I need a radio-controlled tracked chassis for the regional fire and rescue services. It carries hose, pumps and air bottles into buildings where they don't want to send people first. They buy by tender, so it gets judged line by line against a written sheet, and then they keep it for ten years or more. Crews fix things at the station with ordinary tools, so bearings and other wear parts should be standard sizes that any dealer stocks. Plan on 200 a year.

What the sheet says: 100 kg of load on top, two hours of mixed work on a charge, 48 V to suit their chargers, and 1,760 W of rated drive power. Loaded, it should do at least 1.4 m/s on the flat, climb slopes and stairs up to 35 degrees, and get over a single 200 mm step. It has to pass an 850 mm opening. Keep it under 1,200 mm long, under 600 mm high with everything that sticks up, and under 150 kg empty, because that's what the van's lift takes. Standing loaded, it must straddle rubble 120 mm high and 300 mm wide.

It works in rain and in dust, but nobody will drive it under water. If the radio drops out it has to stop by itself, and it must hold its place on a slope with the power off. They also want an emergency stop on the body that anyone can hit.

---

## What the sheet asks of the drive

I aim for 120 kg empty. A sum by groups comes nearer 130 kg, so I size for 130 + 100 = 230 kg.

- **Slope:** 230 × 9.81 × sin 35° = 1,294 N, or 647 N a side. At the track's pitch line, 86.5 mm from the drive axle, that is 56 N m a side before rolling losses.
- **Speed:** nine teeth at 60 mm pitch move the track 0.54 m a turn, so 1.4 m/s needs 156 rpm.
- **Stairs:** with 180 mm risers at 35° the nosings lie 314 mm apart. The 737 mm of track between drive wheel and lower front idler always rests on at least two.
- **Energy:** 48 V × 30 Ah over two hours allows 720 W on average.

## Layout: where the alternatives fail

| Question | Chosen | Alternative | Why it loses |
|---|---|---|---|
| Front of the track | Two stacked idlers, axles 89 and 238 mm up | One low idler | A 200 mm step meets it above its axle |
| Place of the motors | In the hull, chain to the drive wheel | Gear motor on the drive axle | The gearbox reaches 60 below its shaft, so 42 mm off the ground |
| Direction of the motors | Lengthwise, right-angle gearbox | Both across the hull on one line | Two motors with brakes take 2 × 177 = 354 mm, the whole inside width |
| Reduction | 15:1 | 20:1 | 3000 / 20 = 150 rpm gives 1.35 m/s |
| Road wheels | Two rocking pairs a side, one shock between their levers | A shock for each wheel | 12 shocks in all, against 6 |

Between the stacked idlers the track rises at about 58°. The hull is 360 mm wide, with a 35 mm gap to each 150 mm track.

## Getting 82 N m to a wheel that moves

The drive wheel hangs on an arm that swings about the gearbox's output axis. The chain's centre distance therefore stays at 203.2 mm, 16 pitches, at any arm angle.

| Link, each side | Load | Capacity |
|---|---|---|
| Motor, 880 W, through 15:1 | 56 N m on 35° | 38 N m rated, 82 peak |
| Gearbox | 82 N m | 110 N m |
| Brake, 6 N m × 15 | 56 N m standing on 35° | 90 N m |
| Shaft, 20 mm | 93 MPa shear on the 16.5 mm round beside its keyway | C45 yields at about 175 MPa in shear; fatigue at the keyway still to be calculated |
| Chain 08B-1, 82 N m / 40.6 mm | 2.0 kN | about 18 kN at break |
| Drive axle's outer 6005 bearing | about 5.5 kN | 6.55 kN static |

The bearing load adds 2.8 kN from the overhung chain to 2.7 kN from the track with the arm fully lifted. That pair of extremes leaves little margin, and stocked sprockets will stand further out. Before release the bearing must be recalculated with them, and give way to a 6205 (7.8 kN) in a larger housing if it falls short. A loaded climb at 35° exceeds the motors' continuous rating, and also the drivers': 21 A × 56 / 38 = 31 A against 25. The motors' thermistors limit how long it can last.

The gearbox can be driven backwards, so each motor has a spring-applied brake.

## Three pivots through a folded hull

Each track unit sits on two 20 mm cross shafts and on a flanged sleeve at the gearbox. The sleeve holds the output shaft's two 6005 bearings inside and carries the arm's bronze bushes outside. A folded tub's width can scatter by 0.6 mm, so a spreader tube round each cross shaft is cut 1 mm short and shimmed to the wall.

Each pair of road wheels turns on a rocker with 20° of swing each way. Two levers on one pivot carry the rockers, and load draws their upper ends together against one shock. The springs are 6 mm wire with six coils on a 32 mm mean diameter: 79,000 × 6⁴ / (8 × 32³ × 6) = 65 N/mm.

The rear shock has to stand between the hull and the arm. At its stop the spring alone gives (93 − 61) × 65 = 2,080 N, 47 mm from the middle of the arm's inner plate, so it twists the arm with at least 97 N m. That is why the inner plate is 10 mm thick and the outer one 6. The shock's collar runs only 1.1 mm from the hull wall; if the arm's twist, yet to be worked out, can close that gap, the shock's posts must change.

## Keeping the track on

The track is rubber over a nylon cord ply: 38 pitches, with two rows of lugs. The drive wheel's central rib runs between the rows while its teeth push the lugs. Two jack bolts a side stretch the loop by 16 mm, and at 34 N/mm that gives about 550 N. There is no recoil spring, so the ply and the sprung arms take up stones.

## Materials and processes at 200 a year

Only the tracks and tyres earn a mould. Most of the rest comes from sheet and bar.

| Family | Material | Process and what it asks |
|---|---|---|
| Hull tub, bow plate, covers, lashing rails | Stainless 304, 2 and 3 mm | Laser and bend; inside radii 2 and 3; bow welded in |
| Frame, arm, lever and rocker plates | S355, 4 to 10 mm | Laser; bush seats finished by machining |
| Shafts and axles | C45; top roller axle 42CrMo4 | Turning, milled keyways |
| Drive wheels, idlers, rollers, hubs | Aluminium 6061-T6 | Turning and milling; a third of steel's weight |
| Pivot bushes | Phosphor bronze | Turning, pressed in, greased |
| Shock eye sleeves | Aluminium 7075-T6 | Turning |
| Cover bars, cross tie | Aluminium 6061-T6 | Sawn bar, drilled and tapped |
| Tracks, tyres | Natural rubber | Moulded over cord or hub; lugs taper to strip |

Frame plates and their tails are reamed together for dowels, so that their pivot bores line up.

Motors, gearboxes, brakes, drivers, battery, dampers and chains are bought. Outside the bought units, the rolling bearings are only 6001, 6202 and 6005.

## Current, air and water inside the hull

The 10 kg battery lies on the sloping bow plate, far forward, where its weight helps on steps. Its positive lead runs through an 80 A fuse, an isolator and a contactor to the two drivers. With the motors in the hull, no cable crosses to the suspension.

The stop button's closed contact feeds both the contactor and the brakes, so pressing it cuts the drive and sets the brakes. The control board's program, which isn't in the model yet, must do the same when the radio is lost: after half a second without a signal it takes away both drivers' enable, and the brakes fall in. At 1.6 m/s the machine runs 0.8 m before they do.

A fan at the rear draws air through a foam filter behind slots in the bow. The roof laps over its neighbours, and the floor has four drains.

The load stands on the 3 mm roof, between the handles. These are 280 mm apart, since 220 would leave only 210 mm free. Spread over the 270 mm between them, the load bends the roof with 490 × (161 − 67.5) = 45,800 N mm, and a section of 347 × 3² / 6 then sees 88 MPa, where 304 yields at about 210.

The roof itself rises forward at 4.6°. On a 35° slope the load therefore pulls backward along it with 100 × 9.81 × sin 39.6° = 625 N, and would need a grip of 0.83 to stay by itself. So a lashing rail of 3 mm sheet stands on four studs in each side wall. Two straps with hooks must go in the box, and are still missing from the parts list: one runs from the rails' front slots round the load's rear, the other from the rear slots round its front. At 30° to the roof's length, each end bears 625 / (2 × cos 30°) = 361 N. The rails and their studs have to be checked for that pull.

Tipping limits the load's height. By the parts' masses, the empty machine's centre of gravity lies about 375 mm ahead of the drive axle and 220 mm up. With the load's own 322 mm ahead and 200 mm above the roof, so 628 mm up, the two together lie 352 mm ahead and 397 mm up, and tip back at about 41°. Those 200 mm are the most that I allow.

## Assembly and changing a track

1. Weld the bow plate in, then fit spreaders, cross shafts, sleeves and gear motors.
2. Fit the floor electrics, cross tie, deck, battery and lashing rails.
3. Build the arms and wheel sets on the bench, and stack them on the three pivots from inside outward.
4. Slide the track on from the side, then fit outer idlers, outer top roller, sprockets, chain and guard.
5. Tension the track, connect the harness and close the covers.

A track change undoes most of step 4. The sprockets are pressed on, so if one has to come off, the station needs a puller.

## Against the tender sheet

| Target | Verdict |
|---|---|
| 100 kg on top | Met at a standstill if spread over the 270 mm between the handles; rough ground to be tested. There is no mounting pattern: lashing rails on the hull's side walls and two straps are to hold the load on slopes, with its centre of gravity at most 200 mm above the roof |
| Two hours | To be tested; holds up to 720 W average |
| 48 V, 1,760 W | Met, 2 × 880 W |
| 1.4 m/s | Met, 1.6 m/s with the drive wheel at 178 rpm; the motors' full 3000 rpm would give 1.8. The rated 38 N m a side pull 880 N, 39% of the loaded weight and well over a track's drag on the flat |
| 35° slope, loaded | Torque met for short climbs, 56 N m plus rolling losses against 82; how long motors and drivers can bear 31 A must be settled from their data; grip of 0.70, and tipping with a tall load, to be tested |
| Stairs, loaded | Missed at the first riser, see next line. Further up it would tip back: the rearmost nosing under the track can lie 314 mm ahead of the drive axle, and on 35° the loaded weight falls only 352 − 397 × tan 35° = 74 ahead. The tail arms must trail at least 314 mm behind that axle, to rest on the nosing below |
| 200 mm step | Missed: a static estimate gives about 155 mm empty and little over 100 loaded. Driven arms at the tail, with spring-applied brakes on the stop button's circuit, must prop the machine until its centre of gravity is over the edge. Their length has to be worked out from the loaded centre of gravity, and their weight comes out of the 20 kg left |
| 850 mm opening | Met as drawn, 738 mm over screws and axle ends; tail arms and wider chain guards must fit into the 112 left |
| 1,200 mm long | Met without tail arms, 1,020 mm standing, and about 1,070 with full track take-up and the rear arm lifted; folded, the arms may add 130 |
| 600 mm high | Met without tail arms, about 502 mm at the antenna; to be checked with them |
| 150 kg empty | Open: 120 to 130 kg by estimate without tail arms; to be weighed with them. At the full 150 kg the loaded 35° climb takes 56 × 250 / 230 = 61 N m a side, within the motors' 82 peak and the brakes' 90 |
| Rubble 120 × 300 mm | Met, about 134 mm standing loaded, and 362 wide between the rear shocks. On the bogies' stops the level hull drops to about 119 |
| Rain and dust | To be tested; the suspension bushes are open and need grease |
| Hold with power off | Brake torque met, 90 against 56 N m; grip to be tested as for the climb |
| Radio loss, emergency stop | To be tested. The only stop button is on the rear panel; if load or tail arms keep anyone from hitting it, a second must go in series at the front |
| Ten years or more | Not shown: bearings, springs, track cord and battery need a life sum, for which the buyer has to give the hours a year |
| Standard parts, station tools | Partly missed: rolling bearings and chain are standard, but tracks, tyres, bronze bushes and sprockets are made to drawing. Sprockets and drive wheels need a puller or press. Two changes must come in: stocked sprockets on taper bushes, and pivots for stocked plain bronze bushes, sawn to the 5 and 6 mm plates, with shim rings in place of flanges. The sprockets' hubs are too thick for the clamp ring's 44 mm bore and must sit further out, so the outer bearing's load and the guard's width have to be worked out again. Question to the buyer: may tracks, tyres and drive wheels on their axles be spares from us? |

The model below has neither the tail arms nor the stocked sprockets and bushes yet. It must not be released until it has them and has been tried, loaded, on a 200 mm step and on stairs.

design.py (build123d, millimetres) builds the pieces and their assembly, and ends with product, the parts list, where each made piece names the folder of its shop programs. Its other words: bodies: what moves as one, the first standing still; joins: how the copies of a body hold; joints: a tree, each at 0 in the pose drawn; stops: copies that meet at the end of a range; loops: pins that close a linkage; couples: gears, screws, belts and cables; rolls: how it runs on the floor; springs: their two ends; cables: drawn only; order: each copy with the way it comes from, and how far; show: about six seconds of the product at work; along: threaded on before the wire is fixed; bends: pressed aside as the other moves; carries: the load of its use; yearly: how many are made in a year; spec: the ratings, loads, sizes and flows of such a product; drives: what moves each axis; tools: tool points with their payload; tolerances: datums, sizes and fits that matter, by piece. Part 1 of 4:

FILE: design.py
"""Radio-controlled tracked chassis: a steel hull between two sprung rubber track units."""
import math
from collections import defaultdict

from build123d import *

# x runs to the right, y forward, z up. Places in the side view are (y, z).
# A lane is a distance from the middle of a track, outward.


def toward(point, length, angle):
    return point[0] + length * math.cos(math.radians(angle)), point[1] + length * math.sin(math.radians(angle))


def bearing_of(start, end):
    return math.degrees(math.atan2(end[1] - start[1], end[0] - start[0]))


# ---------------------------------------------------------------- sizes: track
TRACK_X, TRACK_WIDTH = 290, 150
BAND, CORD, TREAD, PITCHES = 9, 5, 12, 38  # CORD: depth of the pitch line
# A nylon cord ply on the pitch line: 14 kN at break, and 34 N for each mm that the loop is stretched. The free loop has 38 pitches of 60.
# As drawn it is stretched by 16, to 550 N. The front arm's full lift leaves 200 N; the rear arm's makes 2100 N, and the track is then part of its spring.
PLY, PLY_WIDTH, LAP = 1, 140, 200
PLY_TAB, PLY_TABS = 12, slice(4, None, 6)  # tabs at every sixth pitch centre the ply across the track's width
BAR_BASE, BAR_TOP, BAR_FLAT = 20, 11, 96
BLOCK_BASE, BLOCK_TOP = (36, 38), (28, 32)
LUG_BASE, LUG_TOP, LUG_HEIGHT, LUG_LANE = (23, 20), (4, 12), 20, 22  # a pair side by side at each pitch, a little slim so that they strip from the mould
RUN_Z = BAND + TREAD

# ---------------------------------------------------------------- sizes: wheels and axes
DRIVE_R, ROAD_R, LOWER_R, UPPER_R, ROLLER_R = 81.5, 36, 68, 75, 35
CHAIN_PITCH, TEETH, ARM_PITCHES = 12.7, 20, 16  # ISO 606 08B-1
ARM_LENGTH, ARM_SLOPE = ARM_PITCHES * CHAIN_PITCH, 35
DRIVE = (-405, RUN_Z + DRIVE_R)
SHAFT = toward(DRIVE, ARM_LENGTH, ARM_SLOPE)
SCISSOR, FRONT_PIVOT, KNEE = (-46, 166), (194, 176), (75, 215)
LOWER, UPPER, ROLLER = (332, RUN_Z + LOWER_R), (416, 238), (-79, 334)
TAKE_UP, TAKE_UP_SLOPE = (-15, 20), 35  # two jack bolts push the upper idlers' axle along its slots: 25 less track to fit it, 33 more for stretch and wear
TENSION_BAR, TENSION_AT, TENSION_SCREWS, TENSION_LANE, TENSION_BOLT = (16, 30), 44, 18, 16, 70
AXLE_D, AXLE_FLATS, FLAT_LANE = 22, 18, 23  # the flats take the jack bolts and a spanner
ROCKER_HALF, ROCKER_DROP, ROCKER_SWING, TIE_RISE = 53, 20, 20, 19
TYRE_GIVE = 1  # the road wheels press into the track under the chassis' weight
FOOT = (129, RUN_Z + ROAD_R - TYRE_GIVE + ROCKER_DROP - SCISSOR[1])
RIM_LANES, IDLER_WEB, IDLER_RIM, ROLLER_RIM, IDLER_HUB, IDLER_DISH = (41, 72), 8, 7, 5, 46, 3
IDLER_HOLES, UPPER_HOLES, LOWER_HOLES = 6, (42, 30), (39, 28)  # circle radius, hole
FIRST_HOLE = 30  # the angle at which rings of six holes start
ROAD_WIDTH, ROAD_HUB = 21, 52
DRIVE_WIDTH, DRIVE_RIB, DRIVE_DISH, DRIVE_HUB_LANES = 64, 23, 102, (-28, 20)  # the rib runs between the two rows of lugs
DRIVE_TEETH, DRIVE_TOOTH, DRIVE_ROOT, DRIVE_TIP = 9, (78, 16), (71, -10.5), 2  # circle radius and round: a lug swings in clear, has 1 of play each way and bears at its root
DRIVE_WINDOWS, DRIVE_WINDOW_R, DRIVE_WINDOW_D = 6, 37, 24
KEY_ANGLE = ARM_SLOPE
B6001, B6202, B6005 = (12, 28, 8, 17.1), (15, 35, 11, 21.4), (25, 47, 12, 32)  # bore, outside, width, inner ring
TIGHT, SLIP = 0.02, 0.04  # tight: bearing seats and sprocket bores N7, keyways P9
SEAT_28, SEAT_35, SEAT_47 = (bearing[1] - TIGHT for bearing in (B6001, B6202, B6005))

# ---------------------------------------------------------------- sizes: shocks
SHOCK_LENGTH, SHOCK_IN, SHOCK_OUT = 152, 25, 3
EYE_BORE, EYE_D, EYE_WIDTH, EYE_PLAY = 12, 20, 12, 0.2
DAMPER_D, COLLAR_AT, COLLAR_THICK = 24, 30, 7
SPRING_D, SPRING_WIRE, SPRING_COILS, SPRING_FITTED, SPRING_FREE = 38, 6, 6, 89, 93  # 65 N/mm: the empty chassis stands as drawn, and 100 kg sink it by 3
SPRING_AT = COLLAR_AT + COLLAR_THICK  # at the rear shock's stop its spring is 61 long and bears 800 MPa, of the 1000 that EN 13906 allows its 1780 MPa wire; shot-peened, it lasts the bogie's full stroke with a safety over 1.2
HORN = (SHOCK_LENGTH / 2, 87)
FRAME_HORN = (146, 251)
ARM_HORN = toward(FRAME_HORN, SHOCK_LENGTH, 1)
REAR_SHOCK_SLOPE, POST_LENGTH = 58, 15  # a few degrees flat, which keeps the upper eye inside the track's loop
ARM_POST_LENGTH = 5
REAR_POST = toward(DRIVE, SHOCK_LENGTH + SHOCK_OUT, REAR_SHOCK_SLOPE)  # the track's tension holds the rear shock at its full length

# ---------------------------------------------------------------- sizes: plates, from the middle of the track outward
ROCKER_THICK, LEVER_THICK, PLATE_THICK, FLANGE, END_PLAY = 4, 5, 6, 0.8, 0.5  # the play takes plate to EN 10051, 0.3 over; faces that a flange runs on are masked from paint
GAP = FLANGE + END_PLAY
ROCKER_LANE = 12
NEAR_LANE = ROCKER_LANE + ROCKER_THICK + GAP  # each lever has one plate in the near lane and one in the far lane
FAR_LANE = NEAR_LANE + LEVER_THICK + GAP
TAIL_LANE = FAR_LANE + LEVER_THICK + GAP
FRAME_LANE = TAIL_LANE + PLATE_THICK
FRAME_FACE = FRAME_LANE + PLATE_THICK
FRONT_LANE = FRAME_LANE - GAP - PLATE_THICK
REAR_LANE = FRAME_LANE + GAP
REAR_FACE = REAR_LANE + PLATE_THICK
INNER_THICK, ARM_TIE_D = 10, 20  # the rear arm's inner plate and its ties carry the overhung shock
INNER_FACE = REAR_LANE + INNER_THICK
CROSS_D, TUBE_BORE, TUBE_D, BUSH_D, ROCKER_BUSH_D = 20, 20.2, 26, 30, 15
CUT_PLAY = 0.4  # of a shaft or bolt in a laser-cut hole
EDGE_BREAK = 0.3  # brushed onto the open edges of sheet that is too large for the tumbler
CROSS_HOLE, AXLE_HOLE, EYE_BOLT_HOLE = (size + CUT_PLAY for size in (CROSS_D, B6202[0], 8))
PIN_D, TIE_D, RUNNING = 12, 16, 0.06
ROCKER_PRESS, PIVOT_PRESS, ARM_PRESS = 0.05, 0.06, 0.08  # a bush's bore closes by most of its press, so that comes off its journal too
TAIL_SCREWS = [(-94, 194), (-94, 162)]
TAIL_DOWELS, DOWEL_D, TIE_PILOT = [(-130, 208), (-130, 169)], 5, 12  # they line up the bores that go on the pivot sleeve; plate and tail are reamed together and stay a pair
M4, M5, M6, M8 = 4.5, 5.5, 6.6, 9  # clearance holes
PIN_TAP, TIE_END_TAP, SHAFT_TAP, FRONT_SHAFT_TAP, TIE_TAP, HANDLE_TAP, STUD_LENGTH = 12, 19, 19, 22, 27, 13, 23  # depths of blind holes, and the length of a stud

# ---------------------------------------------------------------- sizes: rear arm and drive
ARM_HALF, ARM_OVER, FORK = 38, 38, B6202[1]  # the fork at the arm's end guides a spigot of each bearing housing
ADJUST = 3  # the axle moves so far either way to set the chain; a gauge sets both jack screws to the same gap
ARM_TIES = [(102, 24), (102, -24)]
GUARD_POSTS = [(52, 0), (78, 25), (78, -25), (125, 0)]
GUARD_R, GUARD_HOLE, GUARD_THICK, GUARD_SPACER, SKIRT_THICK, SKIRT_DEPTH = (51, 54), 38, 2, 25, 2, 18  # the track passes 8 over its upper end
GUARD_BACK, GUARD_STUD = 3, 10  # the back plate leaves a slit of 7 under the skirt, too narrow for a finger
JACK_AT, JACK_BLOCK, JACK_SCREWS, JACK_LENGTH = 153, (12, 36, 12), 24, 30
HOUSING_D, HOUSING_BOSS, HOUSING_FLANGE, HOUSING_PCD, HOUSING_PILOT = 70, 46, 8, 58, 1.5
KEY_HOLE = 6  # through the sprocket, for a key to the housing's screws
SLEEVE_D, SLEEVE_BODY, SLEEVE_BORE, SLEEVE_FLANGE, SLEEVE_FLANGE_THICK = 56, 60, 43, 104, 8  # the body reaches into the inner arm plate and stops its bush
SLEEVE_PILOT, SLEEVE_PILOT_LENGTH, SLEEVE_END, SLEEVE_PCD, ARM_BUSH_D = 55, 18, 43, 85, 61  # the pilot centres the gearbox
GEAR_D, SHAFT_D, SHOULDER_D, SEAL_WIDTH = 20, B6005[0], 30, 7
WHEEL_PRESS, AXLE_COLLAR = 0.05, 34  # the drive wheel's press fit holds 300 N m without its key
KEYS = {GEAR_D: (6, 6, 3.5, 2.8), SHAFT_D: (8, 7, 4, 3.3), SHOULDER_D: (8, 7, 4, 3.3)}  # DIN 6885: width, height, depth in the shaft and in the hub
GEAR_KEY, WHEEL_KEY, SPROCKET_KEY = 50, 45, 25  # by themselves their flanks would bear 75, 49 and 87 MPa at 82 N m
SPROCKET_LANE, SPROCKET_LENGTH, SPROCKET_HUB, SPROCKET_BLANK = SLEEVE_END + 1, SPROCKET_KEY + 0.5, 42, 88
CHAIN_LANE, TOOTH_WIDTH, ROLLER_D, CHAIN_PIN = 59.5, 7.2, 8.51, (4.45, 17)
TOOTH_RELIEF = (2, 5)  # width and depth of a cone on each side of the blank's rim: ISO 606's side relief, which leads the chain onto the teeth
PITCH_R = CHAIN_PITCH / 2 / math.sin(math.pi / TEETH)
SHAFT_END = SPROCKET_LANE + SPROCKET_LENGTH - 0.3
SPACER_LANE = 34  # the outer face of both outer bearings

# ---------------------------------------------------------------- sizes: hull; its covers lap over each other, its air is filtered and its floor drains
HULL_X, WALL, COVER, BEND_R, COVER_R = 180, 3, 2, 3, 2
HULL_LANE, INSIDE_X = HULL_X - TRACK_X, HULL_X - WALL
CLEARANCE = 140
FLOOR = CLEARANCE + WALL
STERN, BROW, EAVE, RIDGE, NOSE, BOW = (-363, CLEARANCE), (-398, 324), (-280, 409), (66, 437), (452, 314), (240, FLOOR)
REAR_WALL, PANEL, ROOF, BONNET, PROW = (STERN, BROW), (BROW, EAVE), (EAVE, RIDGE), (RIDGE, NOSE), (NOSE, BOW)
SIDE_DROP = 1.5  # the sides end under the lids' bends
ROOF_THICK = 3  # it carries the payload and the handles
SKIRT, SKIRT_PLAY, NOTCH_D, LIP_AT, LIP, OVERHANG = 12, 0.6, 12, 7, 14, 10
BONNET_FROM, BONNET_TO, VISOR = 8, 425, [(110, 452), (40, 463)]
CLEAT_WIDTH, CLEAT_DEPTH, CLEAT_SCREW_DEPTH = 16, 20, 11
CLEAT_X = INSIDE_X - CLEAT_WIDTH / 2
# edge, from, to, cover screws, side screws: all along the edge
WALL_CLEAT = (REAR_WALL, 9, 168, (17, 114), (92, 158))  # no head stands where the rear shock sweeps the wall
PANEL_CLEAT = (PANEL, 8, 138, (16, 128), (69,))
ROOF_CLEAT = (ROOF, 8, 338, (22, 322), (55, 297))
BONNET_CLEAT = (BONNET, 12, 385, (190, 350), (175, 365))
VENT_AT, FAN_SIZE, FAN_DEPTH, FAN_HOLES = 119, 80, 25, 71.5
VENT_RINGS = [(0, 1, 7), (11, 12, 3), (17, 16, 3.5), (23.5, 20, 4), (30, 24, 4), (36.5, 28, 4)]  # radius, holes, size
INLETS, INLET_SIZE, INLET_AT, INLET_STEP = 15, (6, 40), 45, 16  # air slots under the visor: the fan draws through them, past the battery first and the motors last
FILTER, FILTER_HOLE, FILTER_WINDOW, FILTER_WINDOWS = (320, 56, 8), 11, (74, 40), 3
DRAINS, DRAIN_D = [(way * 160, y) for way in (1, -1) for y in (-340, 140)], 5
CHARGE_AT = (100, 390)  # the charging socket, high in the left wall
WALL_CLIP = (193, 287)  # a screw in the right wall
STOP_AT, METER_AT, KNOB_AT, START_AT, ANTENNA_AT = (-80, 44), (-82, 103), (-14, 104), (-22, 58), (36, 103)
ISOLATOR_FLANGE, ISOLATOR_THICK, ISOLATOR_SPAN, ISOLATOR_D = 40, 4, 31, 30
PANEL_HOLE, START_HOLE, ANTENNA_HOLE, METER_WINDOW = 22.3, 12.3, 10.3, (54, 26)
HANDLE_X, HANDLE_AT, HANDLE_SPAN, HANDLE_HEIGHT, HANDLE_D, HANDLE_R = 140, 198, 128, 29, 10, 16
# The lashing rails: places along the roof from the load's middle, and out from the roof
RAIL_HALF, RAIL_EDGES, RAIL_R, RAIL_SLOT_AT, RAIL_SLOT = 144, (-38, 32), 6, (100, 18), (32, 12)
RAIL_STUD_AT = [(-130, -30), (-70, -30), (70, -30), (130, -30)]

# ---------------------------------------------------------------- sizes: inside the hull
DOUBLER, GEARBOX, GEAR_BELOW, GEAR_OFFSET, GEAR_NECK, RATIO = 12, (92, 120), 60, 50, 82, 15
GEAR_X = INSIDE_X - DOUBLER - GEARBOX[0] / 2
DOUBLER_R, GEAR_RECESS, GEAR_SHAFT = 12, 4, 77
MOTOR_Z = SHAFT[1] + GEAR_OFFSET
MOTOR_FLANGE, MOTOR_D, MOTOR_LENGTH, MOTOR_PCD, MOTOR_SHAFT = 100, 96, 140, 115, 14
MOTOR_Y = SHAFT[0] + GEAR_NECK
BRAKE_D, BRAKE_LENGTH, BRAKE_PCD, BRAKE_TAP = 87, 37, 72, 12
TIE_BAR, TIE_SCREW_X, SPREADER_D, SPREADER_WALL = 25, 135, 25, 2
SHIM = (28, 20.2, 1)  # DIN 988: the folded tub's width scatters by 0.6, so each spreader tube is cut short and shimmed to the wall within 0.1
SPREADER_LENGTH = 2 * INSIDE_X - SHIM[2]
DECK_Z, DECK_THICK, DECK_SPACER = ROLLER[1] + TIE_BAR / 2, 6, 40
DECK_TOP, DECK_REAR, DECK_FRONT, DECK_HALF, DECK_NOSE_HALF = DECK_Z + DECK_THICK, -205, 36, 152, 80
DECK_SCREW_Y, DECK_EAR = -195, -256
DRIVER, DRIVER_AT, DRIVER_HOLES = (85, 130, 38), (46, -126), (73, 60)
CONVERTER_AT, RECEIVER_AT, MODULE_HOLES = (-122, -140), (122, -140), 70
BOARD, BOARD_AT, BOARD_HOLES, BOARD_SPACER = (110, 66, 1.6), (0, -4), (100, 56), 10
SOCKETS = {"supply": (-38, -25), "stop": (-24, -25), "fan": (-9, -25), "start": (3, -25), "coil": (18, -25), "radio": (35, -25),
           "left brake": (-37, 25), "left driver": (-16, 25), "right driver": (16, 25), "right brake": (37, 25)}
BATTERY, BATTERY_AT, TRAY_THICK, TRAY_LIP, PAD = (260, 165, 130), 178, 2, 45, 3  # it lies on the bow plate, as far forward as it goes
STRAP_WIDTH, STUD_X, STUD_SPAN, STUD_D, TRAY_HALF = 80, 149, 50, 6, 160
FOAM, FOAM_SQUEEZED, FOAM_PAD = 10, 7, (240, 36)
FUSE_AT, BUSBAR_AT, CONTACTOR_AT, RESISTOR_AT, RELAY_AT = (-9, 95), (0, -222), (-2, -258), (0, -300), (0, -335)
DIODE_AT, CHARGE_FUSE_AT, SMALL_FUSE_AT = (-100, 130), (100, 130), (-116, -244)  # the last on the deck's ear; a lid uncovers every fuse
FUSE_HOLES, BUSBAR_HOLES, CONTACTOR_HOLES, SMALL_HOLES = 64, 104, 60, 52
FLOOR_PARTS = {"Fuse holder": (FUSE_AT, FUSE_HOLES), "Busbar": (BUSBAR_AT, BUSBAR_HOLES), "Contactor": (CONTACTOR_AT, CONTACTOR_HOLES), "Precharge resistor": (RESISTOR_AT, SMALL_HOLES),
               "Precharge relay": (RELAY_AT, SMALL_HOLES), "Blocking diode": (DIODE_AT, SMALL_HOLES), "Small fuse": (CHARGE_FUSE_AT, SMALL_HOLES)}
FLOOR_SCREWS = [(at[0] + way * span / 2, at[1]) for at, span in FLOOR_PARTS.values() for way in (1, -1)]
LEAD_CLIP, LOOM_CLIP, CLIP_WALL, CLIP_REACH, LEAD_X = 7, 9, 1, 9.5, 24  # P-clips: two on the cross tie, one on the right wall, one between the drivers
CLIP_SCREW_X = LEAD_X + CLIP_REACH

ON_FLOOR = (Align.CENTER, Align.CENTER, Align.MIN)


# ---------------------------------------------------------------- outlines and sections
def tangents(circles):
    """A line laid anticlockwise round circles (x, y, r); a negative r is a hollow. Gives the normal with which it leaves each one."""
    return [bearing_of(a, b) - math.degrees(math.acos((a[2] - b[2]) / math.dist(a[:2], b[:2]))) for a, b in zip(circles, circles[1:] + circles[:1])]


def outline(circles):
    """The face inside that line."""
    normals, edges = tangents(circles), []
    for k, circle in enumerate(circles):
        radius, following = circle[2], circles[(k + 1) % len(circles)]
        enter, leave = normals[k - 1], normals[k]
        if radius:
            sweep = (leave - enter) % 360 - (360 if radius < 0 else 0)
            edges.append(Edge.make_three_point_arc(*(toward(circle, radius, enter + sweep * f) for f in (0, 0.5, 1))))
        edges.append(Edge.make_line(toward(circle, radius, leave), toward(following, following[2], leave)))
    return Face(Wire(edges))


def slot(start, end, width):
    return outline([(*start, width / 2), (*end, width / 2)])


def steps(start, *lengths):
    """(diameter, z) corners of a stepped round, from pairs (diameter, z where it ends)."""
    corners = []
    for diameter, end in lengths:
        corners += [(diameter, start), (diameter, end)]
        start = end
    return corners


def half_section(outside, inside=None, ends=0.5, mouths=0.5):
    """The half section of a turned piece, with lead-ins outside (ends) and in the bore (mouths)."""
    def led_in(corners, size):
        (d0, z0), (d1, z1) = corners[0], corners[-1]
        return [(d0 + 2 * size, z0), (d0, z0 + abs(size)), *corners[1:-1], (d1, z1 - abs(size)), (d1 + 2 * size, z1)] if size else corners

    bore = led_in(inside, mouths) if inside else [(0, outside[0][1]), (0, outside[-1][1])]
    return Face(Wire.make_polygon([(d / 2, 0, z) for d, z in led_in(outside, -ends) + bore[::-1]]))


def ring(outside, bore, length, ends=0.3, mouths=0.3):
    with BuildPart() as part:
        revolve(half_section(steps(0, (outside, length)), steps(0, (bore, length)), ends, mouths), Axis.Z)
    return part.part


def tapped_end(size, depth, at, way=1):
    """A blind tapped hole on the axis, from the face at z = at that looks along way."""
    with Locations(Plane((0, 0, at), z_dir=(0, 0, way))):
        Hole(size / 2, depth)


def key_seat(shaft, start, end):
    """A round-ended keyway on the +x side of a shaft."""
    width, height, depth, _ = KEYS[shaft]
    with Locations(Plane((shaft / 2 - depth, 0, (start + end) / 2), x_dir=(0, 0, 1), z_dir=(1, 0, 0))):
        add(Solid.extrude(slot((width / 2 - (end - start) / 2, 0), ((end - start) / 2 - width / 2, 0), width - TIGHT), (0, 0, height)), mode=Mode.SUBTRACT)


def hub_keyway(shaft):
    width, _, _, depth = KEYS[shaft]
    Box(shaft / 2 + depth, width, 400, align=(Align.MIN, Align.CENTER, Align.CENTER), mode=Mode.SUBTRACT)


def grid(at, span):
    return [(at[0] + i * span[0] / 2, at[1] + j * span[1] / 2) for i in (1, -1) for j in (1, -1)]


def on_edge(edge, along, out=0.0):
    """A place in the side view, along an edge of the hull and out from it."""
    angle = bearing_of(*edge)
    return toward(toward(edge[0], along, angle), out, angle + 90)


def edge_plane(edge, x=0.0, along=0.0, out=0.0):
    """The plane of a cover: x across the hull, y along the edge, z outward."""
    return Plane((x, *on_edge(edge, along, out)), x_dir=(1, 0, 0), z_dir=(0, *toward((0, 0), 1, bearing_of(*edge) + 90)))


def folded(line, thickness, radius):
    """The section of a folded sheet. line is one face of it; the metal lies to its left."""
    angles = [bearing_of(a, b) for a, b in zip(line, line[1:])]
    turns = [(b - a + 180) % 360 - 180 for a, b in zip(angles, angles[1:])]
    back = [toward(line[0], thickness, angles[0] + 90),
            *(toward(p, thickness / math.cos(math.radians(t / 2)), a + t / 2 + 90) for p, a, t in zip(line[1:], angles, turns)),
            toward(line[-1], thickness, angles[-1] + 90)]
    face = Face(Wire.make_polygon(line + back[::-1]))
    for near, far, turn in zip(line[1:], back[1:], turns):
        for point, outer in ((near, turn > 0), (far, turn < 0)):
            face = face.fillet_2d(radius + thickness * outer, [face.vertices().sort_by_distance(point)[0]])
    return face


def cut_edges(sheet):
    """The edges round both sides of a flat or folded sheet: each side is followed across its bends."""
    faces, edges = sheet.faces().sort_by(SortBy.AREA), []
    sides = list(faces[-2:])
    for face in sides:
        for edge in face.outer_wire().edges():
            beyond = next(other for other in faces if other != face and edge in other.edges())
            if face.normal_at(edge @ 0.5).dot(beyond.normal_at(edge @ 0.5)) < 0.5:
                edges.append(edge)
            elif beyond not in sides:
                sides.append(beyond)
    return edges


def window_edges(sheet):
    """The edges of a flat sheet's windows and large holes; those of screws, studs and shafts stay square."""
    wires = [wire for face in sheet.faces().sort_by(SortBy.AREA)[-2:] for wire in face.inner_wires()]
    return [edge for wire in wires for edge in wire.edges() if not edge.is_closed or edge.radius > CROSS_HOLE / 2 + 1]


# ---------------------------------------------------------------- hull
CLEATS = (WALL_CLEAT, PANEL_CLEAT, ROOF_CLEAT, BONNET_CLEAT)
SLEEVE_SCREWS = [toward((0, 0), SLEEVE_PCD / 2, 45 + 90 * k) for k in range(4)]
FLANGE_SCREWS = [(0, way * SLEEVE_PCD / 2) for way in (1, -1)]  # these hold the sleeve, and the next the doubler, before the gearbox goes on
DOUBLER_CORNER = GEARBOX[1] / 2 - DOUBLER_R
DOUBLER_SCREWS = [(DOUBLER_CORNER, way * DOUBLER_CORNER) for way in (1, -1)]
SIDE_FOOT = FLOOR + BEND_R
RAIL_STUDS = [on_edge(ROOF, HANDLE_AT + along, out) for along, out in RAIL_STUD_AT]


def tub_side(way):
    """The right (1) or left side wall above its bend, with its holes."""
    lowered = [(y, z - SIDE_DROP) for y, z in (EAVE, RIDGE)]
    nose = on_edge(PROW, SIDE_DROP)
    chine = on_edge(PROW[::-1], BEND_R / math.sin(math.radians(bearing_of(BOW, NOSE))))
    with BuildSketch() as side:
        Polygon((STERN[0], SIDE_FOOT), chine, nose, *lowered[::-1], BROW, align=None)
        fillet(side.vertices().sort_by_distance(BROW)[0], 5)
        with Locations(SHAFT):
            Circle((SLEEVE_PILOT + CUT_PLAY) / 2, mode=Mode.SUBTRACT)
            for places, size in ((SLEEVE_SCREWS, M8), (FLANGE_SCREWS, M6), (DOUBLER_SCREWS, M5)):
                with Locations(*places):
                    Circle(size / 2, mode=Mode.SUBTRACT)
        for place, size in ((SCISSOR, CROSS_HOLE), (FRONT_PIVOT, CROSS_HOLE), (ROLLER, 12.5), (REAR_POST, M8), (WALL_CLIP, M5) if way > 0 else (CHARGE_AT, START_HOLE)):
            with Locations(place):
                Circle(size / 2, mode=Mode.SUBTRACT)
        with Locations(*RAIL_STUDS):
            Circle(STUD_D / 2, mode=Mode.SUBTRACT)
        with Locations(*[on_edge(cleat[0], along, -CLEAT_SCREW_DEPTH) for cleat in CLEATS for along in cleat[4]]):
            Circle(M5 / 2, mode=Mode.SUBTRACT)
    return side.sketch


FLOOR_HOLES = [*((x, y, M5) for x, y in FLOOR_SCREWS), *((x, y, DRAIN_D) for x, y in DRAINS)]
STRAP_STUDS, FILTER_STUDS = grid((0, BATTERY_AT), (2 * STUD_X, STUD_SPAN)), [(way * STUD_X, INLET_AT) for way in (1, -1)]


def tub_wall(way):
    """A side wall with its cut edges broken."""
    with BuildPart() as wall:
        extrude(Plane.YZ.offset(way * INSIDE_X) * tub_side(way), WALL, dir=(way, 0, 0))
        chamfer([edge for edge in cut_edges(wall) if edge.center().Z > SIDE_FOOT + 1], EDGE_BREAK)
    return wall.part


def make_hull_tub():
    section = folded([(-HULL_X, SIDE_FOOT + 2), (-HULL_X, CLEARANCE), (HULL_X, CLEARANCE), (HULL_X, SIDE_FOOT + 2)], WALL, BEND_R)
    with BuildPart() as part:
        extrude(Plane.XZ.offset(-STERN[0]) * section, BOW[0] - STERN[0], dir=(0, 1, 0))
        chamfer(part.edges().group_by(Axis.Y)[-1].sort_by(Axis.Z)[0], EDGE_BREAK)  # under the bow, and on round both bends; the rear cover shuts in the floor's other end
        add([tub_wall(way) for way in (1, -1)])
        for x, y, size in FLOOR_HOLES:
            with Locations((x, y, FLOOR)):
                Hole(size / 2, WALL)
    return part.part


def make_bow_plate():
    with BuildPart() as part:
        with BuildSketch():
            with Locations((0, SIDE_DROP + 1)):
                Rectangle(2 * INSIDE_X + WALL, math.dist(*PROW) - SIDE_DROP - 1, align=(Align.CENTER, Align.MIN))
            with Locations((0, INLET_AT)), GridLocations(INLET_STEP, 0, INLETS, 1):
                SlotOverall(INLET_SIZE[1], INLET_SIZE[0], rotation=90, mode=Mode.SUBTRACT)
            with Locations(*STRAP_STUDS, *FILTER_STUDS):
                Circle(STUD_D / 2, mode=Mode.SUBTRACT)
        extrude(amount=WALL)
        chamfer(cut_edges(part) + window_edges(part), EDGE_BREAK)
    return part.part


def make_air_filter():
    """It is pushed over two nuts, which also limit its squeeze."""
    with BuildPart() as part:
        with BuildSketch():
            RectangleRounded(*FILTER[:2], 4)
            with GridLocations(2 * STUD_X, 0, 2, 1):
                Circle(FILTER_HOLE / 2, mode=Mode.SUBTRACT)
        extrude(amount=FILTER[2])
    return part.part


def make_filter_frame():
    with BuildPart() as part:
        with BuildSketch():
            RectangleRounded(*FILTER[:2], 4)
            with GridLocations(INLETS * INLET_STEP / FILTER_WINDOWS, 0, FILTER_WINDOWS, 1):
                RectangleRounded(*FILTER_WINDOW, 3, mode=Mode.SUBTRACT)
            with GridLocations(2 * STUD_X, 0, 2, 1):
                Circle(M6 / 2, mode=Mode.SUBTRACT)
        extrude(amount=COVER)
    return part.part


def screw_holes(cleat):
    with Locations(*[(way * CLEAT_X, along) for way in (1, -1) for along in cleat[3]]):
        Circle(M5 / 2)


def wall_cutouts():
    with BuildSketch() as cuts:
        screw_holes(WALL_CLEAT)
        with Locations((0, VENT_AT)):
            for radius, count, size in VENT_RINGS:
                with PolarLocations(radius, count):
                    Circle(size / 2)
            with GridLocations(FAN_HOLES, FAN_HOLES, 2, 2):
                Circle(M4 / 2)
    return cuts.sketch


ISOLATOR_SCREWS = grid(KNOB_AT, (ISOLATOR_SPAN, ISOLATOR_SPAN))


def panel_cutouts():
    with BuildSketch() as cuts:
        screw_holes(PANEL_CLEAT)
        for place, size in ((STOP_AT, PANEL_HOLE), (KNOB_AT, ISOLATOR_D + CUT_PLAY), (START_AT, START_HOLE), (ANTENNA_AT, ANTENNA_HOLE), *((p, M4) for p in ISOLATOR_SCREWS)):
            with Locations(place):
                Circle(size / 2)
        with Locations(METER_AT):
            Rectangle(*METER_WINDOW)
    return cuts.sketch


PANEL_LENGTH = math.dist(*PANEL) - 4.5  # it ends under the roof's overhang


def make_rear_cover():
    with BuildPart() as part:
        extrude(Plane.YZ * folded([STERN, BROW, on_edge(PANEL, PANEL_LENGTH)], COVER, COVER_R), HULL_X, both=True)
        for edge, cuts in ((REAR_WALL, wall_cutouts()), (PANEL, panel_cutouts())):
            extrude(edge_plane(edge) * cuts, COVER, dir=edge_plane(edge).z_dir, mode=Mode.SUBTRACT)
        vent = edge_plane(REAR_WALL, 0, VENT_AT).origin
        grille = [edge for edge in part.edges().filter_by(GeomType.CIRCLE) if (edge.arc_center - vent).length < FAN_SIZE / 2]
        chamfer(cut_edges(part) + grille, EDGE_BREAK)
    return part.part


LID_HALF = HULL_X + SKIRT_PLAY
HANDLE_SCREWS = [(way * HANDLE_X, HANDLE_AT + end * HANDLE_SPAN / 2) for way in (1, -1) for end in (1, -1)]
RIDGE_ANGLE = bearing_of(*ROOF) - bearing_of(*BONNET)
ROOF_LENGTH, LIP_HALF = math.dist(*ROOF), INSIDE_X - 0.5


def lid_channel(start, end, cleat, thickness, radius):
    """A lid with turned-down skirts, notched for the cleat's side screws."""
    section = folded([(-LID_HALF, -SKIRT), (-LID_HALF, 0), (LID_HALF, 0), (LID_HALF, -SKIRT)], thickness, radius)
    extrude(Plane.XZ.offset(-start) * section, end - start, dir=(0, 1, 0))
    with Locations(*[Plane((0, along, -CLEAT_SCREW_DEPTH), z_dir=(1, 0, 0)) for along in cleat[4]]):
        Cylinder(NOTCH_D / 2, 3 * HULL_X, mode=Mode.SUBTRACT)
    with Locations(*[(way * CLEAT_X, along, thickness) for way in (1, -1) for along in cleat[3]]):
        Hole(M5 / 2, thickness)


def make_roof_lid():
    corner = (ROOF_LENGTH + LIP_AT, 0)
    with BuildPart() as part:
        lid_channel(0, ROOF_LENGTH, ROOF_CLEAT, ROOF_THICK, BEND_R)
        extrude(Plane.YZ * folded([(ROOF_LENGTH, 0), corner, toward(corner, LIP, -RIDGE_ANGLE)], ROOF_THICK, BEND_R), LIP_HALF, both=True)
        Box(2 * LIP_HALF, OVERHANG, ROOF_THICK, align=(Align.CENTER, Align.MAX, Align.MIN))
        with Locations(*[(x, y, ROOF_THICK) for x, y in HANDLE_SCREWS]):
            Hole(M5 / 2, ROOF_THICK)
        chamfer(cut_edges(part), EDGE_BREAK)
    return part.part


def visor():
    half = [(LIP_HALF, BONNET_TO), *VISOR]
    return Face(Wire.make_polygon(half + [(-x, y) for x, y in half[::-1]]))


def make_front_cover():
    with BuildPart() as part:
        lid_channel(BONNET_FROM, BONNET_TO, BONNET_CLEAT, COVER, COVER_R)
        extrude(visor(), COVER, dir=(0, 0, 1))
        chamfer(cut_edges(part), EDGE_BREAK)
    return part.part


def cleat_bar(cleat):
    _, start, end, cover_screws, side_screws = cleat
    with BuildPart() as part:
        with Locations((0, start, 0)):
            Box(CLEAT_WIDTH, end - start, CLEAT_DEPTH, align=(Align.CENTER, Align.MIN, Align.MAX))
        with Locations(*[(0, along, 0) for along in cover_screws]):
            Hole(5 / 2)
        with Locations(*[Plane((0, along, -CLEAT_SCREW_DEPTH), z_dir=(1, 0, 0)) for along in side_screws]):
            Hole(5 / 2)
    return part.part


def make_wall_cleat():
    return cleat_bar(WALL_CLEAT)


def make_panel_cleat():
    return cleat_bar(PANEL_CLEAT)


def make_roof_cleat():
    return cleat_bar(ROOF_CLEAT)


def make_bonnet_cleat():
    return cleat_bar(BONNET_CLEAT)


def make_handle():
    half = HANDLE_SPAN / 2
    with BuildPart() as part:
        with BuildLine(Plane.YZ):
            FilletPolyline((-half, 0), (-half, HANDLE_HEIGHT), (half, HANDLE_HEIGHT), (half, 0), radius=HANDLE_R)
        with BuildSketch():
            with Locations((0, -half)):
                Circle(HANDLE_D / 2)
        sweep()
        with Locations(*[Plane((0, y, 0), z_dir=(0, 0, -1)) for y in (half, -half)]):
            Hole(5 / 2, HANDLE_TAP)
    return part.part


def make_lashing_rail():
    """Its origin is the load's middle on the roof's edge; the slots take the hooks of 25 mm straps."""
    half, (low, high), (x, z), (length, width) = RAIL_HALF - RAIL_R, RAIL_EDGES, RAIL_SLOT_AT, RAIL_SLOT
    shape = outline([(-half, low + RAIL_R, RAIL_R), (half, low + RAIL_R, RAIL_R), (half, high - RAIL_R, RAIL_R), (-half, high - RAIL_R, RAIL_R)])
    reach = (length - width) / 2
    windows = [slot((way * x - reach, z), (way * x + reach, z), width) for way in (1, -1)]
    return plate(shape, WALL, windows, [(place, M6) for place in RAIL_STUD_AT], brushed=True)


def make_wall_doubler():
    """Its origin is the upper shaft; its tail backs the rear shock's post, which would bend the bare wall."""
    post, corners = (REAR_POST[0] - SHAFT[0], REAR_POST[1] - SHAFT[1]), [(*toward((0, 0), DOUBLER_CORNER * math.sqrt(2), 90 * k - 45), DOUBLER_R) for k in range(4)]
    with BuildPart() as part:
        with BuildSketch():
            add(outline([*corners[:3], (*post, 18), corners[3]]))
            for places, size in (([(0, 0)], SLEEVE_PILOT + CUT_PLAY), ([*SLEEVE_SCREWS, post], M8), (FLANGE_SCREWS, 6), (DOUBLER_SCREWS, 5)):
                with Locations(*places):
                    Circle(size / 2, mode=Mode.SUBTRACT)
        extrude(amount=DOUBLER)
    return part.part


def make_cross_tie():
    with BuildPart() as part:
        Box(2 * INSIDE_X, TIE_BAR, TIE_BAR)
        with Locations(*[Plane((way * INSIDE_X, 0, 0), z_dir=(way, 0, 0)) for way in (1, -1)]):
            Hole(12 / 2, TIE_TAP)
        with Locations(*[(way * x, 0) for way in (1, -1) for x in (TIE_SCREW_X, CLIP_SCREW_X)]):
            Hole(5 / 2)
    return part.part


def make_spreader_tube():
    return ring(SPREADER_D, SPREADER_D - 2 * SPREADER_WALL, SPREADER_LENGTH, 0, 0)


SCISSOR_THREAD, SCISSOR_END = TRACK_X + FRAME_FACE - 4, TRACK_X + FRAME_FACE + 28
THRUST_THICK, CAP_THICK = 2, 8
FRONT_SHAFT_END = TRACK_X + FRAME_FACE + THRUST_THICK - 1.2


def make_scissor_shaft():
    with BuildPart() as part:
        revolve(half_section(steps(-SCISSOR_END, (CROSS_D, SCISSOR_END)), ends=1.5), Axis.Z)
    return part.part


def make_front_shaft():
    with BuildPart() as part:
        revolve(half_section(steps(-FRONT_SHAFT_END, (CROSS_D, FRONT_SHAFT_END)), ends=1), Axis.Z)
        for way in (1, -1):
            tapped_end(10, FRONT_SHAFT_TAP, way * FRONT_SHAFT_END, way)
    return part.part


def make_frame_standoff():
    return ring(36, TUBE_BORE, -FRAME_FACE - HULL_LANE, 0.5, 0.5)


def make_thrust_washer():
    """Clamped under the pivot cap; nothing turns on it."""
    return ring(52, CROSS_HOLE, THRUST_THICK, 0, 0)


CAP_HOLES, CAP_HOLE_R, CAP_HOLE_D = 6, 15, 4


def make_pivot_cap():
    with BuildPart() as part:
        revolve(half_section(steps(0, (42, CAP_THICK)), steps(0, (11, CAP_THICK)), 1), Axis.Z)
        with PolarLocations(CAP_HOLE_R, CAP_HOLES, FIRST_HOLE):
            Hole(CAP_HOLE_D / 2)
    return part.part


# ---------------------------------------------------------------- side frames and arms
def plate(shape, thickness, windows=(), holes=(), brushed=False):
    """A flat plate: an outline, less windows and round holes (place, size)."""
    with BuildPart() as part:
        with BuildSketch():
            add(shape)
            for window in windows:
                add(window, mode=Mode.SUBTRACT)
            for place, size in holes:
                with Locations(place):
                    Circle(size / 2, mode=Mode.SUBTRACT)
        extrude(amount=thickness)
        if brushed:
            chamfer(cut_edges(part) + window_edges(part), EDGE_BREAK)
    return part.part


TAIL_SLOT = ((-122, 185), (-74, 174), 14)


def make_frame_plate():
    shape = outline([(*SCISSOR, 24), (76, 153, -10), (*FRONT_PIVOT, 35), (159, 221, -5), (*FRAME_HORN, 11), (95, 234, -5),
                     (*KNEE, 17), (-44, 223, -30), (-156, 217, 5), (-167, 174, 5)])
    windows = [slot(*TAIL_SLOT), slot((4, 178), (52, 192), 16), slot((99, 192), (143, 184), 20),
               outline([(-154, 183, 4), (-143, 181, 4), (-139, 200, 4), (-149, 203, 4)]),
               outline([(121, 228, 2), (139, 224, 2), (137, 236, 2)])]
    return plate(shape, PLATE_THICK, windows, [(SCISSOR, CROSS_HOLE), (FRONT_PIVOT, CROSS_HOLE), (KNEE, M8), (FRAME_HORN, EYE_BOLT_HOLE),
                                               *((place, M6) for place in TAIL_SCREWS), *((place, DOWEL_D) for place in TAIL_DOWELS)], brushed=True)


def make_frame_tail():
    shape = outline([(*SHAFT, 34), (*SCISSOR, 23)])
    windows = [slot(*TAIL_SLOT), slot((-178, 202), (-147, 193), 22)]
    return plate(shape, PLATE_THICK, windows, [(SHAFT, SLEEVE_D), (SCISSOR, CROSS_HOLE), *((place, 6) for place in TAIL_SCREWS), *((place, DOWEL_D) for place in TAIL_DOWELS)])


BAR_AT = toward(UPPER, -TENSION_AT, TAKE_UP_SLOPE)
BAR_SCREWS = [toward(BAR_AT, way * TENSION_SCREWS / 2, TAKE_UP_SLOPE + 90) for way in (1, -1)]


def make_front_arm_plate():
    slack, tight = (toward(UPPER, along, TAKE_UP_SLOPE) for along in TAKE_UP)
    shape = outline([(*FRONT_PIVOT, 32), (296, 135, -15), (*LOWER, 22), (*tight, 18), (348, 238, -20), (332, 224, -6),
                     (*ARM_HORN, 11), (281, 218, -5)])
    windows = [slot((244, 179), (322, 183), 19), outline([(296, 219, 2), (312, 220, 2), (298, 238, 2)]), slot(slack, tight, AXLE_HOLE)]
    return plate(shape, PLATE_THICK, windows, [(FRONT_PIVOT, BUSH_D), (LOWER, AXLE_HOLE), (ARM_HORN, EYE_BOLT_HOLE), *((place, M6) for place in BAR_SCREWS)])


BAR_TAP = 14


def make_tension_bar():
    """It stands between the front arm's plates; the jack bolts run through it along x."""
    with BuildPart() as part:
        Box(*TENSION_BAR, 2 * FRONT_LANE)
        for way in (1, -1):
            with Locations(Plane((0, 0, way * TENSION_LANE), z_dir=(1, 0, 0))):
                Hole(8 / 2)
            with Locations(*[Plane((0, k * TENSION_SCREWS / 2, way * FRONT_LANE), z_dir=(0, 0, way)) for k in (1, -1)]):
                Hole(6 / 2, BAR_TAP)
    return part.part


LEVER_TIE = (FOOT[0], FOOT[1] + TIE_RISE)


def make_scissor_lever():
    shape = outline([(0, 0, 22), (*FOOT, 15), (*LEVER_TIE, 11), (44, 2, -8), (68, 60, 22), (*HORN, 14), (54, 80, -8)])
    windows = [slot((36, -21), (106, -69), 12), slot((36, 33), (60, 53), 12)]
    return plate(shape, LEVER_THICK, windows, [((0, 0), BUSH_D), (FOOT, M6), (LEVER_TIE, M6), (HORN, EYE_BOLT_HOLE)])


ROCKER_EAR, ROCKER_EAR_R = 16, 4  # the ears meet the lever's tie pin at the ends of the swing
EAR_ANGLE = ROCKER_SWING + math.degrees(math.acos((TIE_RISE**2 + ROCKER_EAR**2 - (ROCKER_EAR_R + PIN_D / 2) ** 2) / (2 * TIE_RISE * ROCKER_EAR)))


def make_rocker_plate():
    right = [(ROCKER_HALF, -ROCKER_DROP, 11), (*toward((0, 0), ROCKER_EAR, 90 - EAR_ANGLE), ROCKER_EAR_R)]
    saddle = [(*toward((0, 0), TIE_RISE + 1, 90 - ROCKER_SWING + 3), -PIN_D / 2 - 1.2)]
    shape = outline([(0, -87, -60), *right, *saddle, (0, 0, 12.5), *((-x, y, r) for x, y, r in (right + saddle)[::-1])])
    windows = [slot((way * 19, -12), (way * 36, -17), 8) for way in (1, -1)]
    return plate(shape, ROCKER_THICK, windows, [((0, 0), ROCKER_BUSH_D), *(((way * ROCKER_HALF, -ROCKER_DROP), M6) for way in (1, -1))])


HOUSING_SCREWS = [toward((0, 0), HOUSING_PCD / 2, angle) for angle in (60, 120, 240, 300)]
JACK_HOLES = [(JACK_AT, way * JACK_SCREWS / 2) for way in (1, -1)]


def rear_arm_plate(fork, thickness=PLATE_THICK, taps=GUARD_POSTS, slots=HOUSING_SCREWS):
    """x runs from the upper shaft to the drive axle."""
    end = ARM_LENGTH + ARM_OVER - 4
    shape = outline([(0, 0, ARM_HALF), (end, 4 - ARM_HALF, 4), (end, ARM_HALF - 4, 4)])
    windows = [slot((ARM_LENGTH - ADJUST, 0), (ARM_LENGTH + ARM_OVER, 0), fork), *(slot((ARM_LENGTH + x - ADJUST, y), (ARM_LENGTH + x + ADJUST, y), M6) for x, y in slots)]
    return plate(shape, thickness, windows, [((0, 0), ARM_BUSH_D), *((p, TIE_PILOT) for p in ARM_TIES), *((p, 6) for p in taps), *((p, M5) for p in JACK_HOLES)])


def make_rear_arm_plate():
    return rear_arm_plate(FORK)


def make_inner_arm_plate():
    return rear_arm_plate(FORK, INNER_THICK, taps=())


def make_jack_block():
    with BuildPart() as part:
        Box(*JACK_BLOCK, align=ON_FLOOR)
        with GridLocations(0, JACK_SCREWS, 1, 2):
            Hole(5 / 2)
        with Locations(Plane((0, 0, JACK_BLOCK[2] / 2), z_dir=(1, 0, 0))):
            Hole(6 / 2)
    return part.part


def guard_oval(inset=0):
    return outline([(0, 0, GUARD_R[0] - inset), (ARM_LENGTH, 0, GUARD_R[1] - inset)])


def make_guard_plate():
    holes = [((0, 0), GUARD_HOLE), ((ARM_LENGTH, 0), GUARD_HOLE), *((p, M6) for p in GUARD_POSTS)]
    return plate(guard_oval(), GUARD_THICK, holes=holes, brushed=True)


def make_guard_back():
    head = ARM_LENGTH - HOUSING_D / 2 - JACK_LENGTH - ADJUST - 4
    window = outline([(head + 3, -16, 3), (ARM_LENGTH - ADJUST, 0, HOUSING_D / 2 + 1), (ARM_LENGTH + ADJUST, 0, HOUSING_D / 2 + 1), (ARM_LENGTH - ADJUST, 0, HOUSING_D / 2 + 1), (head + 3, 16, 3)])
    holes = [((0, 0), SLEEVE_D + 2), *((p, 18) for p in ARM_TIES), *((p, M6) for p in GUARD_POSTS)]
    return plate(guard_oval(), GUARD_BACK, [window], holes, brushed=True)


def make_guard_skirt():
    return plate(guard_oval(), SKIRT_DEPTH, [guard_oval(SKIRT_THICK)])


# ---------------------------------------------------------------- pins, bushes and sleeves
def tapped_pin(diameter, length, size, depth):
    with BuildPart() as part:
        revolve(half_section(steps(0, (diameter, length))), Axis.Z)
        tapped_end(size, depth, length)
        tapped_end(size, depth, 0, -1)
    return part.part


def make_lever_pin():
    return tapped_pin(PIN_D - RUNNING - ROCKER_PRESS, NEAR_LANE + FAR_LANE, 6, PIN_TAP)


def make_frame_tie():
    return tapped_pin(TIE_D, 2 * FRAME_LANE, 8, TIE_END_TAP)


def make_arm_tie():
    """A pilot at each end sits in a reamed hole of an arm plate."""
    start, end, pilot = 0.5 - INNER_FACE, REAR_FACE - 0.5, TIE_PILOT - TIGHT
    with BuildPart() as part:
        revolve(half_section(steps(start, (pilot, -REAR_LANE), (ARM_TIE_D, REAR_LANE), (pilot, end))), Axis.Z)
        tapped_end(8, TIE_END_TAP, end)
        tapped_end(8, TIE_END_TAP, start, -1)
    return part.part


def flanged_bush(bore, seat, press, length, flange):
    with BuildPart() as part:
        revolve(half_section([(seat - 0.6, -length), (seat + press, 0.8 - length), (seat + press, 0), (flange, 0), (flange, FLANGE)],
                             steps(-length, (bore, FLANGE)), 0, 0.3), Axis.Z)
    return part.part


def make_pivot_bush():
    return flanged_bush(TUBE_D, BUSH_D, PIVOT_PRESS, LEVER_THICK - 0.1, 38)


def make_arm_bush():
    return flanged_bush(SLEEVE_D, ARM_BUSH_D, ARM_PRESS, PLATE_THICK - 0.1, 68)


def make_rocker_bush():
    seat = ROCKER_BUSH_D + ROCKER_PRESS
    start, end = END_PLAY - NEAR_LANE, FAR_LANE - END_PLAY
    with BuildPart() as part:
        revolve(half_section(steps(start, (seat, -ROCKER_LANE), (18, ROCKER_LANE), (seat, end)), steps(start, (PIN_D, end)), 0.4, 0.3), Axis.Z)
    return part.part


def make_scissor_tube():
    return ring(TUBE_D - RUNNING - PIVOT_PRESS, TUBE_BORE, 2 * TAIL_LANE, 0.5, 0.5)

def make_front_tube():
    return ring(TUBE_D - RUNNING - PIVOT_PRESS, TUBE_BORE, 2 * FRAME_LANE, 0.5, 0.5)


EYE_HALF = (EYE_WIDTH + EYE_PLAY) / 2


def eye_sleeve(length, nose=EYE_HALF):
    """Its nose is the journal of a shock's eye; the bolt clamps the sleeves and leaves the eye free."""
    with BuildPart() as part:
        revolve(half_section(steps(0, (EYE_BORE - RUNNING, nose), (16, length)), steps(0, (8.2, length)), 0.4, 0.3), Axis.Z)
    return part.part


def make_frame_eye_sleeve():
    return eye_sleeve(FRAME_LANE)


def make_arm_eye_sleeve():
    return eye_sleeve(FRONT_LANE)


def make_long_eye_sleeve():
    return eye_sleeve(FAR_LANE)


def make_short_eye_sleeve():
    return eye_sleeve(NEAR_LANE)


def make_shock_post():
    return eye_sleeve(POST_LENGTH + 2 * EYE_HALF, 2 * EYE_HALF)


def make_arm_post():
    return eye_sleeve(ARM_POST_LENGTH + 2 * EYE_HALF, 2 * EYE_HALF)


# ---------------------------------------------------------------- wheels
IDLER_LIP, IDLER_LIP_D = 38, 30  # lane of the first bearing and bore of its shoulder
IDLER_CLIP, AXLE_END = IDLER_LIP + 2 * B6202[2], 79
AXLE_WASHER = (20, 13, 2)  # ISO 7092: it covers the inner ring's face, at 120 MPa, and clears the seal
CLIP_35, CLIP_28, CLIP_25, CLIP_56 = (37, 1.6), (29.4, 1.3), (23.9, 1.3), (53, 2.15)  # grooves to DIN 472 and DIN 471


def idler_wheel(radius, holes=None):
    """z is the lane. The top roller is the same wheel without holes."""
    inner, outer = RIM_LANES
    start = IDLER_LIP - 2
    bore = steps(start, (IDLER_LIP_D, IDLER_LIP), (SEAT_35, IDLER_CLIP), (CLIP_35[0], IDLER_CLIP + CLIP_35[1]), (SEAT_35, outer))
    rim = [(IDLER_HUB, start), (IDLER_HUB, inner), (2 * radius - 2, inner), (2 * radius, inner + 1), (2 * radius, outer)]
    with BuildPart() as part:
        revolve(half_section(rim, bore, 1), Axis.Z)
        for level, way in [(outer - IDLER_DISH, 1), (outer - IDLER_DISH - IDLER_WEB, -1)][: 2 if holes else 1]:
            with BuildSketch(Plane.XY.offset(level)):
                Circle(radius - (IDLER_RIM if holes else ROLLER_RIM))
                Circle(IDLER_HUB / 2, mode=Mode.SUBTRACT)
            extrude(amount=way * outer, mode=Mode.SUBTRACT)
        if holes:
            with PolarLocations(holes[0], IDLER_HOLES, FIRST_HOLE):
                Hole(holes[1] / 2)
    return part.part


def make_upper_idler():
    return idler_wheel(UPPER_R, UPPER_HOLES)


def make_lower_idler():
    return idler_wheel(LOWER_R, LOWER_HOLES)


def make_top_roller():
    return idler_wheel(ROLLER_R)


JOURNAL_END, RELIEF, RELIEF_D = IDLER_CLIP - 2, 3, 9.4


def make_idler_axle():
    half = [(AXLE_D, FRONT_LANE), (B6202[0], FRONT_LANE), (B6202[0], JOURNAL_END - 0.5), (B6202[0] - 1, JOURNAL_END), (RELIEF_D, JOURNAL_END),
            (RELIEF_D, JOURNAL_END + RELIEF), (12, JOURNAL_END + RELIEF), (12, AXLE_END)]
    with BuildPart() as part:
        revolve(half_section([(d, -z) for d, z in half[::-1]] + half, ends=1.2), Axis.Z)
        with GridLocations(AXLE_FLATS + AXLE_D, 0, 2, 1):
            Box(AXLE_D, AXLE_D, 2 * FLAT_LANE, mode=Mode.SUBTRACT)
    return part.part


def make_idler_spacer():
    """Its foot bridges the take-up slot."""
    length = IDLER_LIP - FRONT_LANE - PLATE_THICK
    with BuildPart() as part:
        revolve(half_section(steps(0, (26, length - 1), (20, length)), steps(0, (15.2, length)), 0.3, 0.3), Axis.Z)
    return part.part


ROLLER_BASE, TOMMY_AT, TOMMY_D = -TRACK_WIDTH / 2, HULL_LANE + 15, 6


def make_roller_axle():
    profile = steps(HULL_LANE - STUD_LENGTH, (12, HULL_LANE - RELIEF), (RELIEF_D, HULL_LANE), (28, ROLLER_BASE), (20, -IDLER_CLIP),
                    (B6202[0], JOURNAL_END), (RELIEF_D, JOURNAL_END + RELIEF), (12, AXLE_END))
    with BuildPart() as part:
        revolve(half_section(profile, ends=1.2), Axis.Z)
        with Locations(Plane((0, 0, TOMMY_AT), z_dir=(0, 1, 0))):
            Hole(TOMMY_D / 2)
    return part.part


def make_roller_sleeve():
    return ring(20, 15.2, 2 * IDLER_LIP)


def make_road_wheel_hub():
    half, width = ROAD_WIDTH / 2, B6001[2]
    bore = steps(-half, (24, -width), (SEAT_28, width), (CLIP_28[0], width + CLIP_28[1]), (SEAT_28, half))
    with BuildPart() as part:
        revolve(half_section(steps(-half, (ROAD_HUB, half)), bore, 0, 0.3), Axis.Z)
    return part.part


def make_road_wheel_tyre():
    half = ROAD_WIDTH / 2
    with BuildPart() as part:
        revolve(half_section(steps(-half, (2 * ROAD_R, half)), steps(-half, (ROAD_HUB, half)), 0, 0), Axis.Z)
        fillet(part.edges().filter_by(GeomType.CIRCLE).group_by(SortBy.RADIUS)[-1], 3)
    return part.part


def make_road_wheel_axle():
    with BuildPart() as part:
        revolve(half_section(steps(-ROCKER_LANE, (16, -B6001[2]), (B6001[0], ROCKER_LANE - 0.2)), steps(-ROCKER_LANE, (6, ROCKER_LANE - 0.2)), mouths=0), Axis.Z)
    return part.part


def make_road_wheel_spacer():
    return ring(16, 12.2, ROCKER_LANE - B6001[2])


def drive_teeth():
    """The first gap is on +x."""
    teeth = outline([(*toward((0, 0), radius, (k + half) * 360 / DRIVE_TEETH), round_) for k in range(DRIVE_TEETH) for (radius, round_), half in ((DRIVE_ROOT, 0), (DRIVE_TOOTH, 0.5))])
    with BuildSketch() as face:
        add(teeth)
        Circle(DRIVE_R, mode=Mode.INTERSECT)
        fillet([v for v in face.vertices() if math.hypot(v.X, v.Y) > DRIVE_R - 0.01], DRIVE_TIP)
    return face.face()


def drive_blank():
    half, (inner, outer) = DRIVE_WIDTH / 2, DRIVE_HUB_LANES
    bore = [*steps(-half, (DRIVE_DISH, inner)), (SHOULDER_D + 1, inner), *steps(inner + 0.5, (SHOULDER_D, outer - 0.5)), (SHOULDER_D + 1, outer), *steps(outer, (DRIVE_DISH, half))]
    with BuildPart() as blank:
        revolve(half_section(steps(-half, (2 * DRIVE_R, half)), bore, 0, 0), Axis.Z)
    return blank.part


def make_drive_wheel():
    teeth, blank = drive_teeth(), drive_blank()
    with BuildPart() as part:
        extrude(teeth, DRIVE_WIDTH / 2, both=True)
        Cylinder(DRIVE_R, DRIVE_RIB)
        add(blank, mode=Mode.INTERSECT)
        hub_keyway(SHOULDER_D)
        with PolarLocations(DRIVE_WINDOW_R, DRIVE_WINDOWS, FIRST_HOLE):
            Hole(DRIVE_WINDOW_D / 2)
    return part.part


# ---------------------------------------------------------------- drive line; z is the lane
SLEEVE_START, CLIP_LANE = HULL_LANE - SLEEVE_PILOT_LENGTH, HULL_LANE - 8
ARM_CLIP_LANE = END_PLAY - TAIL_LANE  # a circlip backs the inner frame tail, and holds the rear arm on the sleeve against side loads
SLEEVE_SEATS = (CLIP_LANE + B6005[2], SPACER_LANE - B6005[2])  # the shoulders of the two bearings
SHAFT_START = INSIDE_X - DOUBLER - GEAR_SHAFT - TRACK_X
GEAR_KEY_AT, WHEEL_KEY_AT, SPROCKET_KEY_AT = GEAR_X - TRACK_X - GEAR_KEY / 2, (sum(DRIVE_HUB_LANES) - WHEEL_KEY) / 2, SHAFT_END - SPROCKET_KEY
GEAR_KEYWAY, WHEEL_KEYWAY = (GEAR_D, GEAR_KEY_AT, GEAR_KEY_AT + GEAR_KEY), (SHOULDER_D, WHEEL_KEY_AT, WHEEL_KEY_AT + WHEEL_KEY)
SPROCKET_KEYWAY = (SHAFT_D, SPROCKET_KEY_AT - KEYS[SHAFT_D][0] / 2, SHAFT_END + KEYS[SHAFT_D][0])  # a square-ended key bears on its whole length
INNER_BEARING = -INNER_FACE - HOUSING_PILOT  # the near face of the drive axle's inner bearing
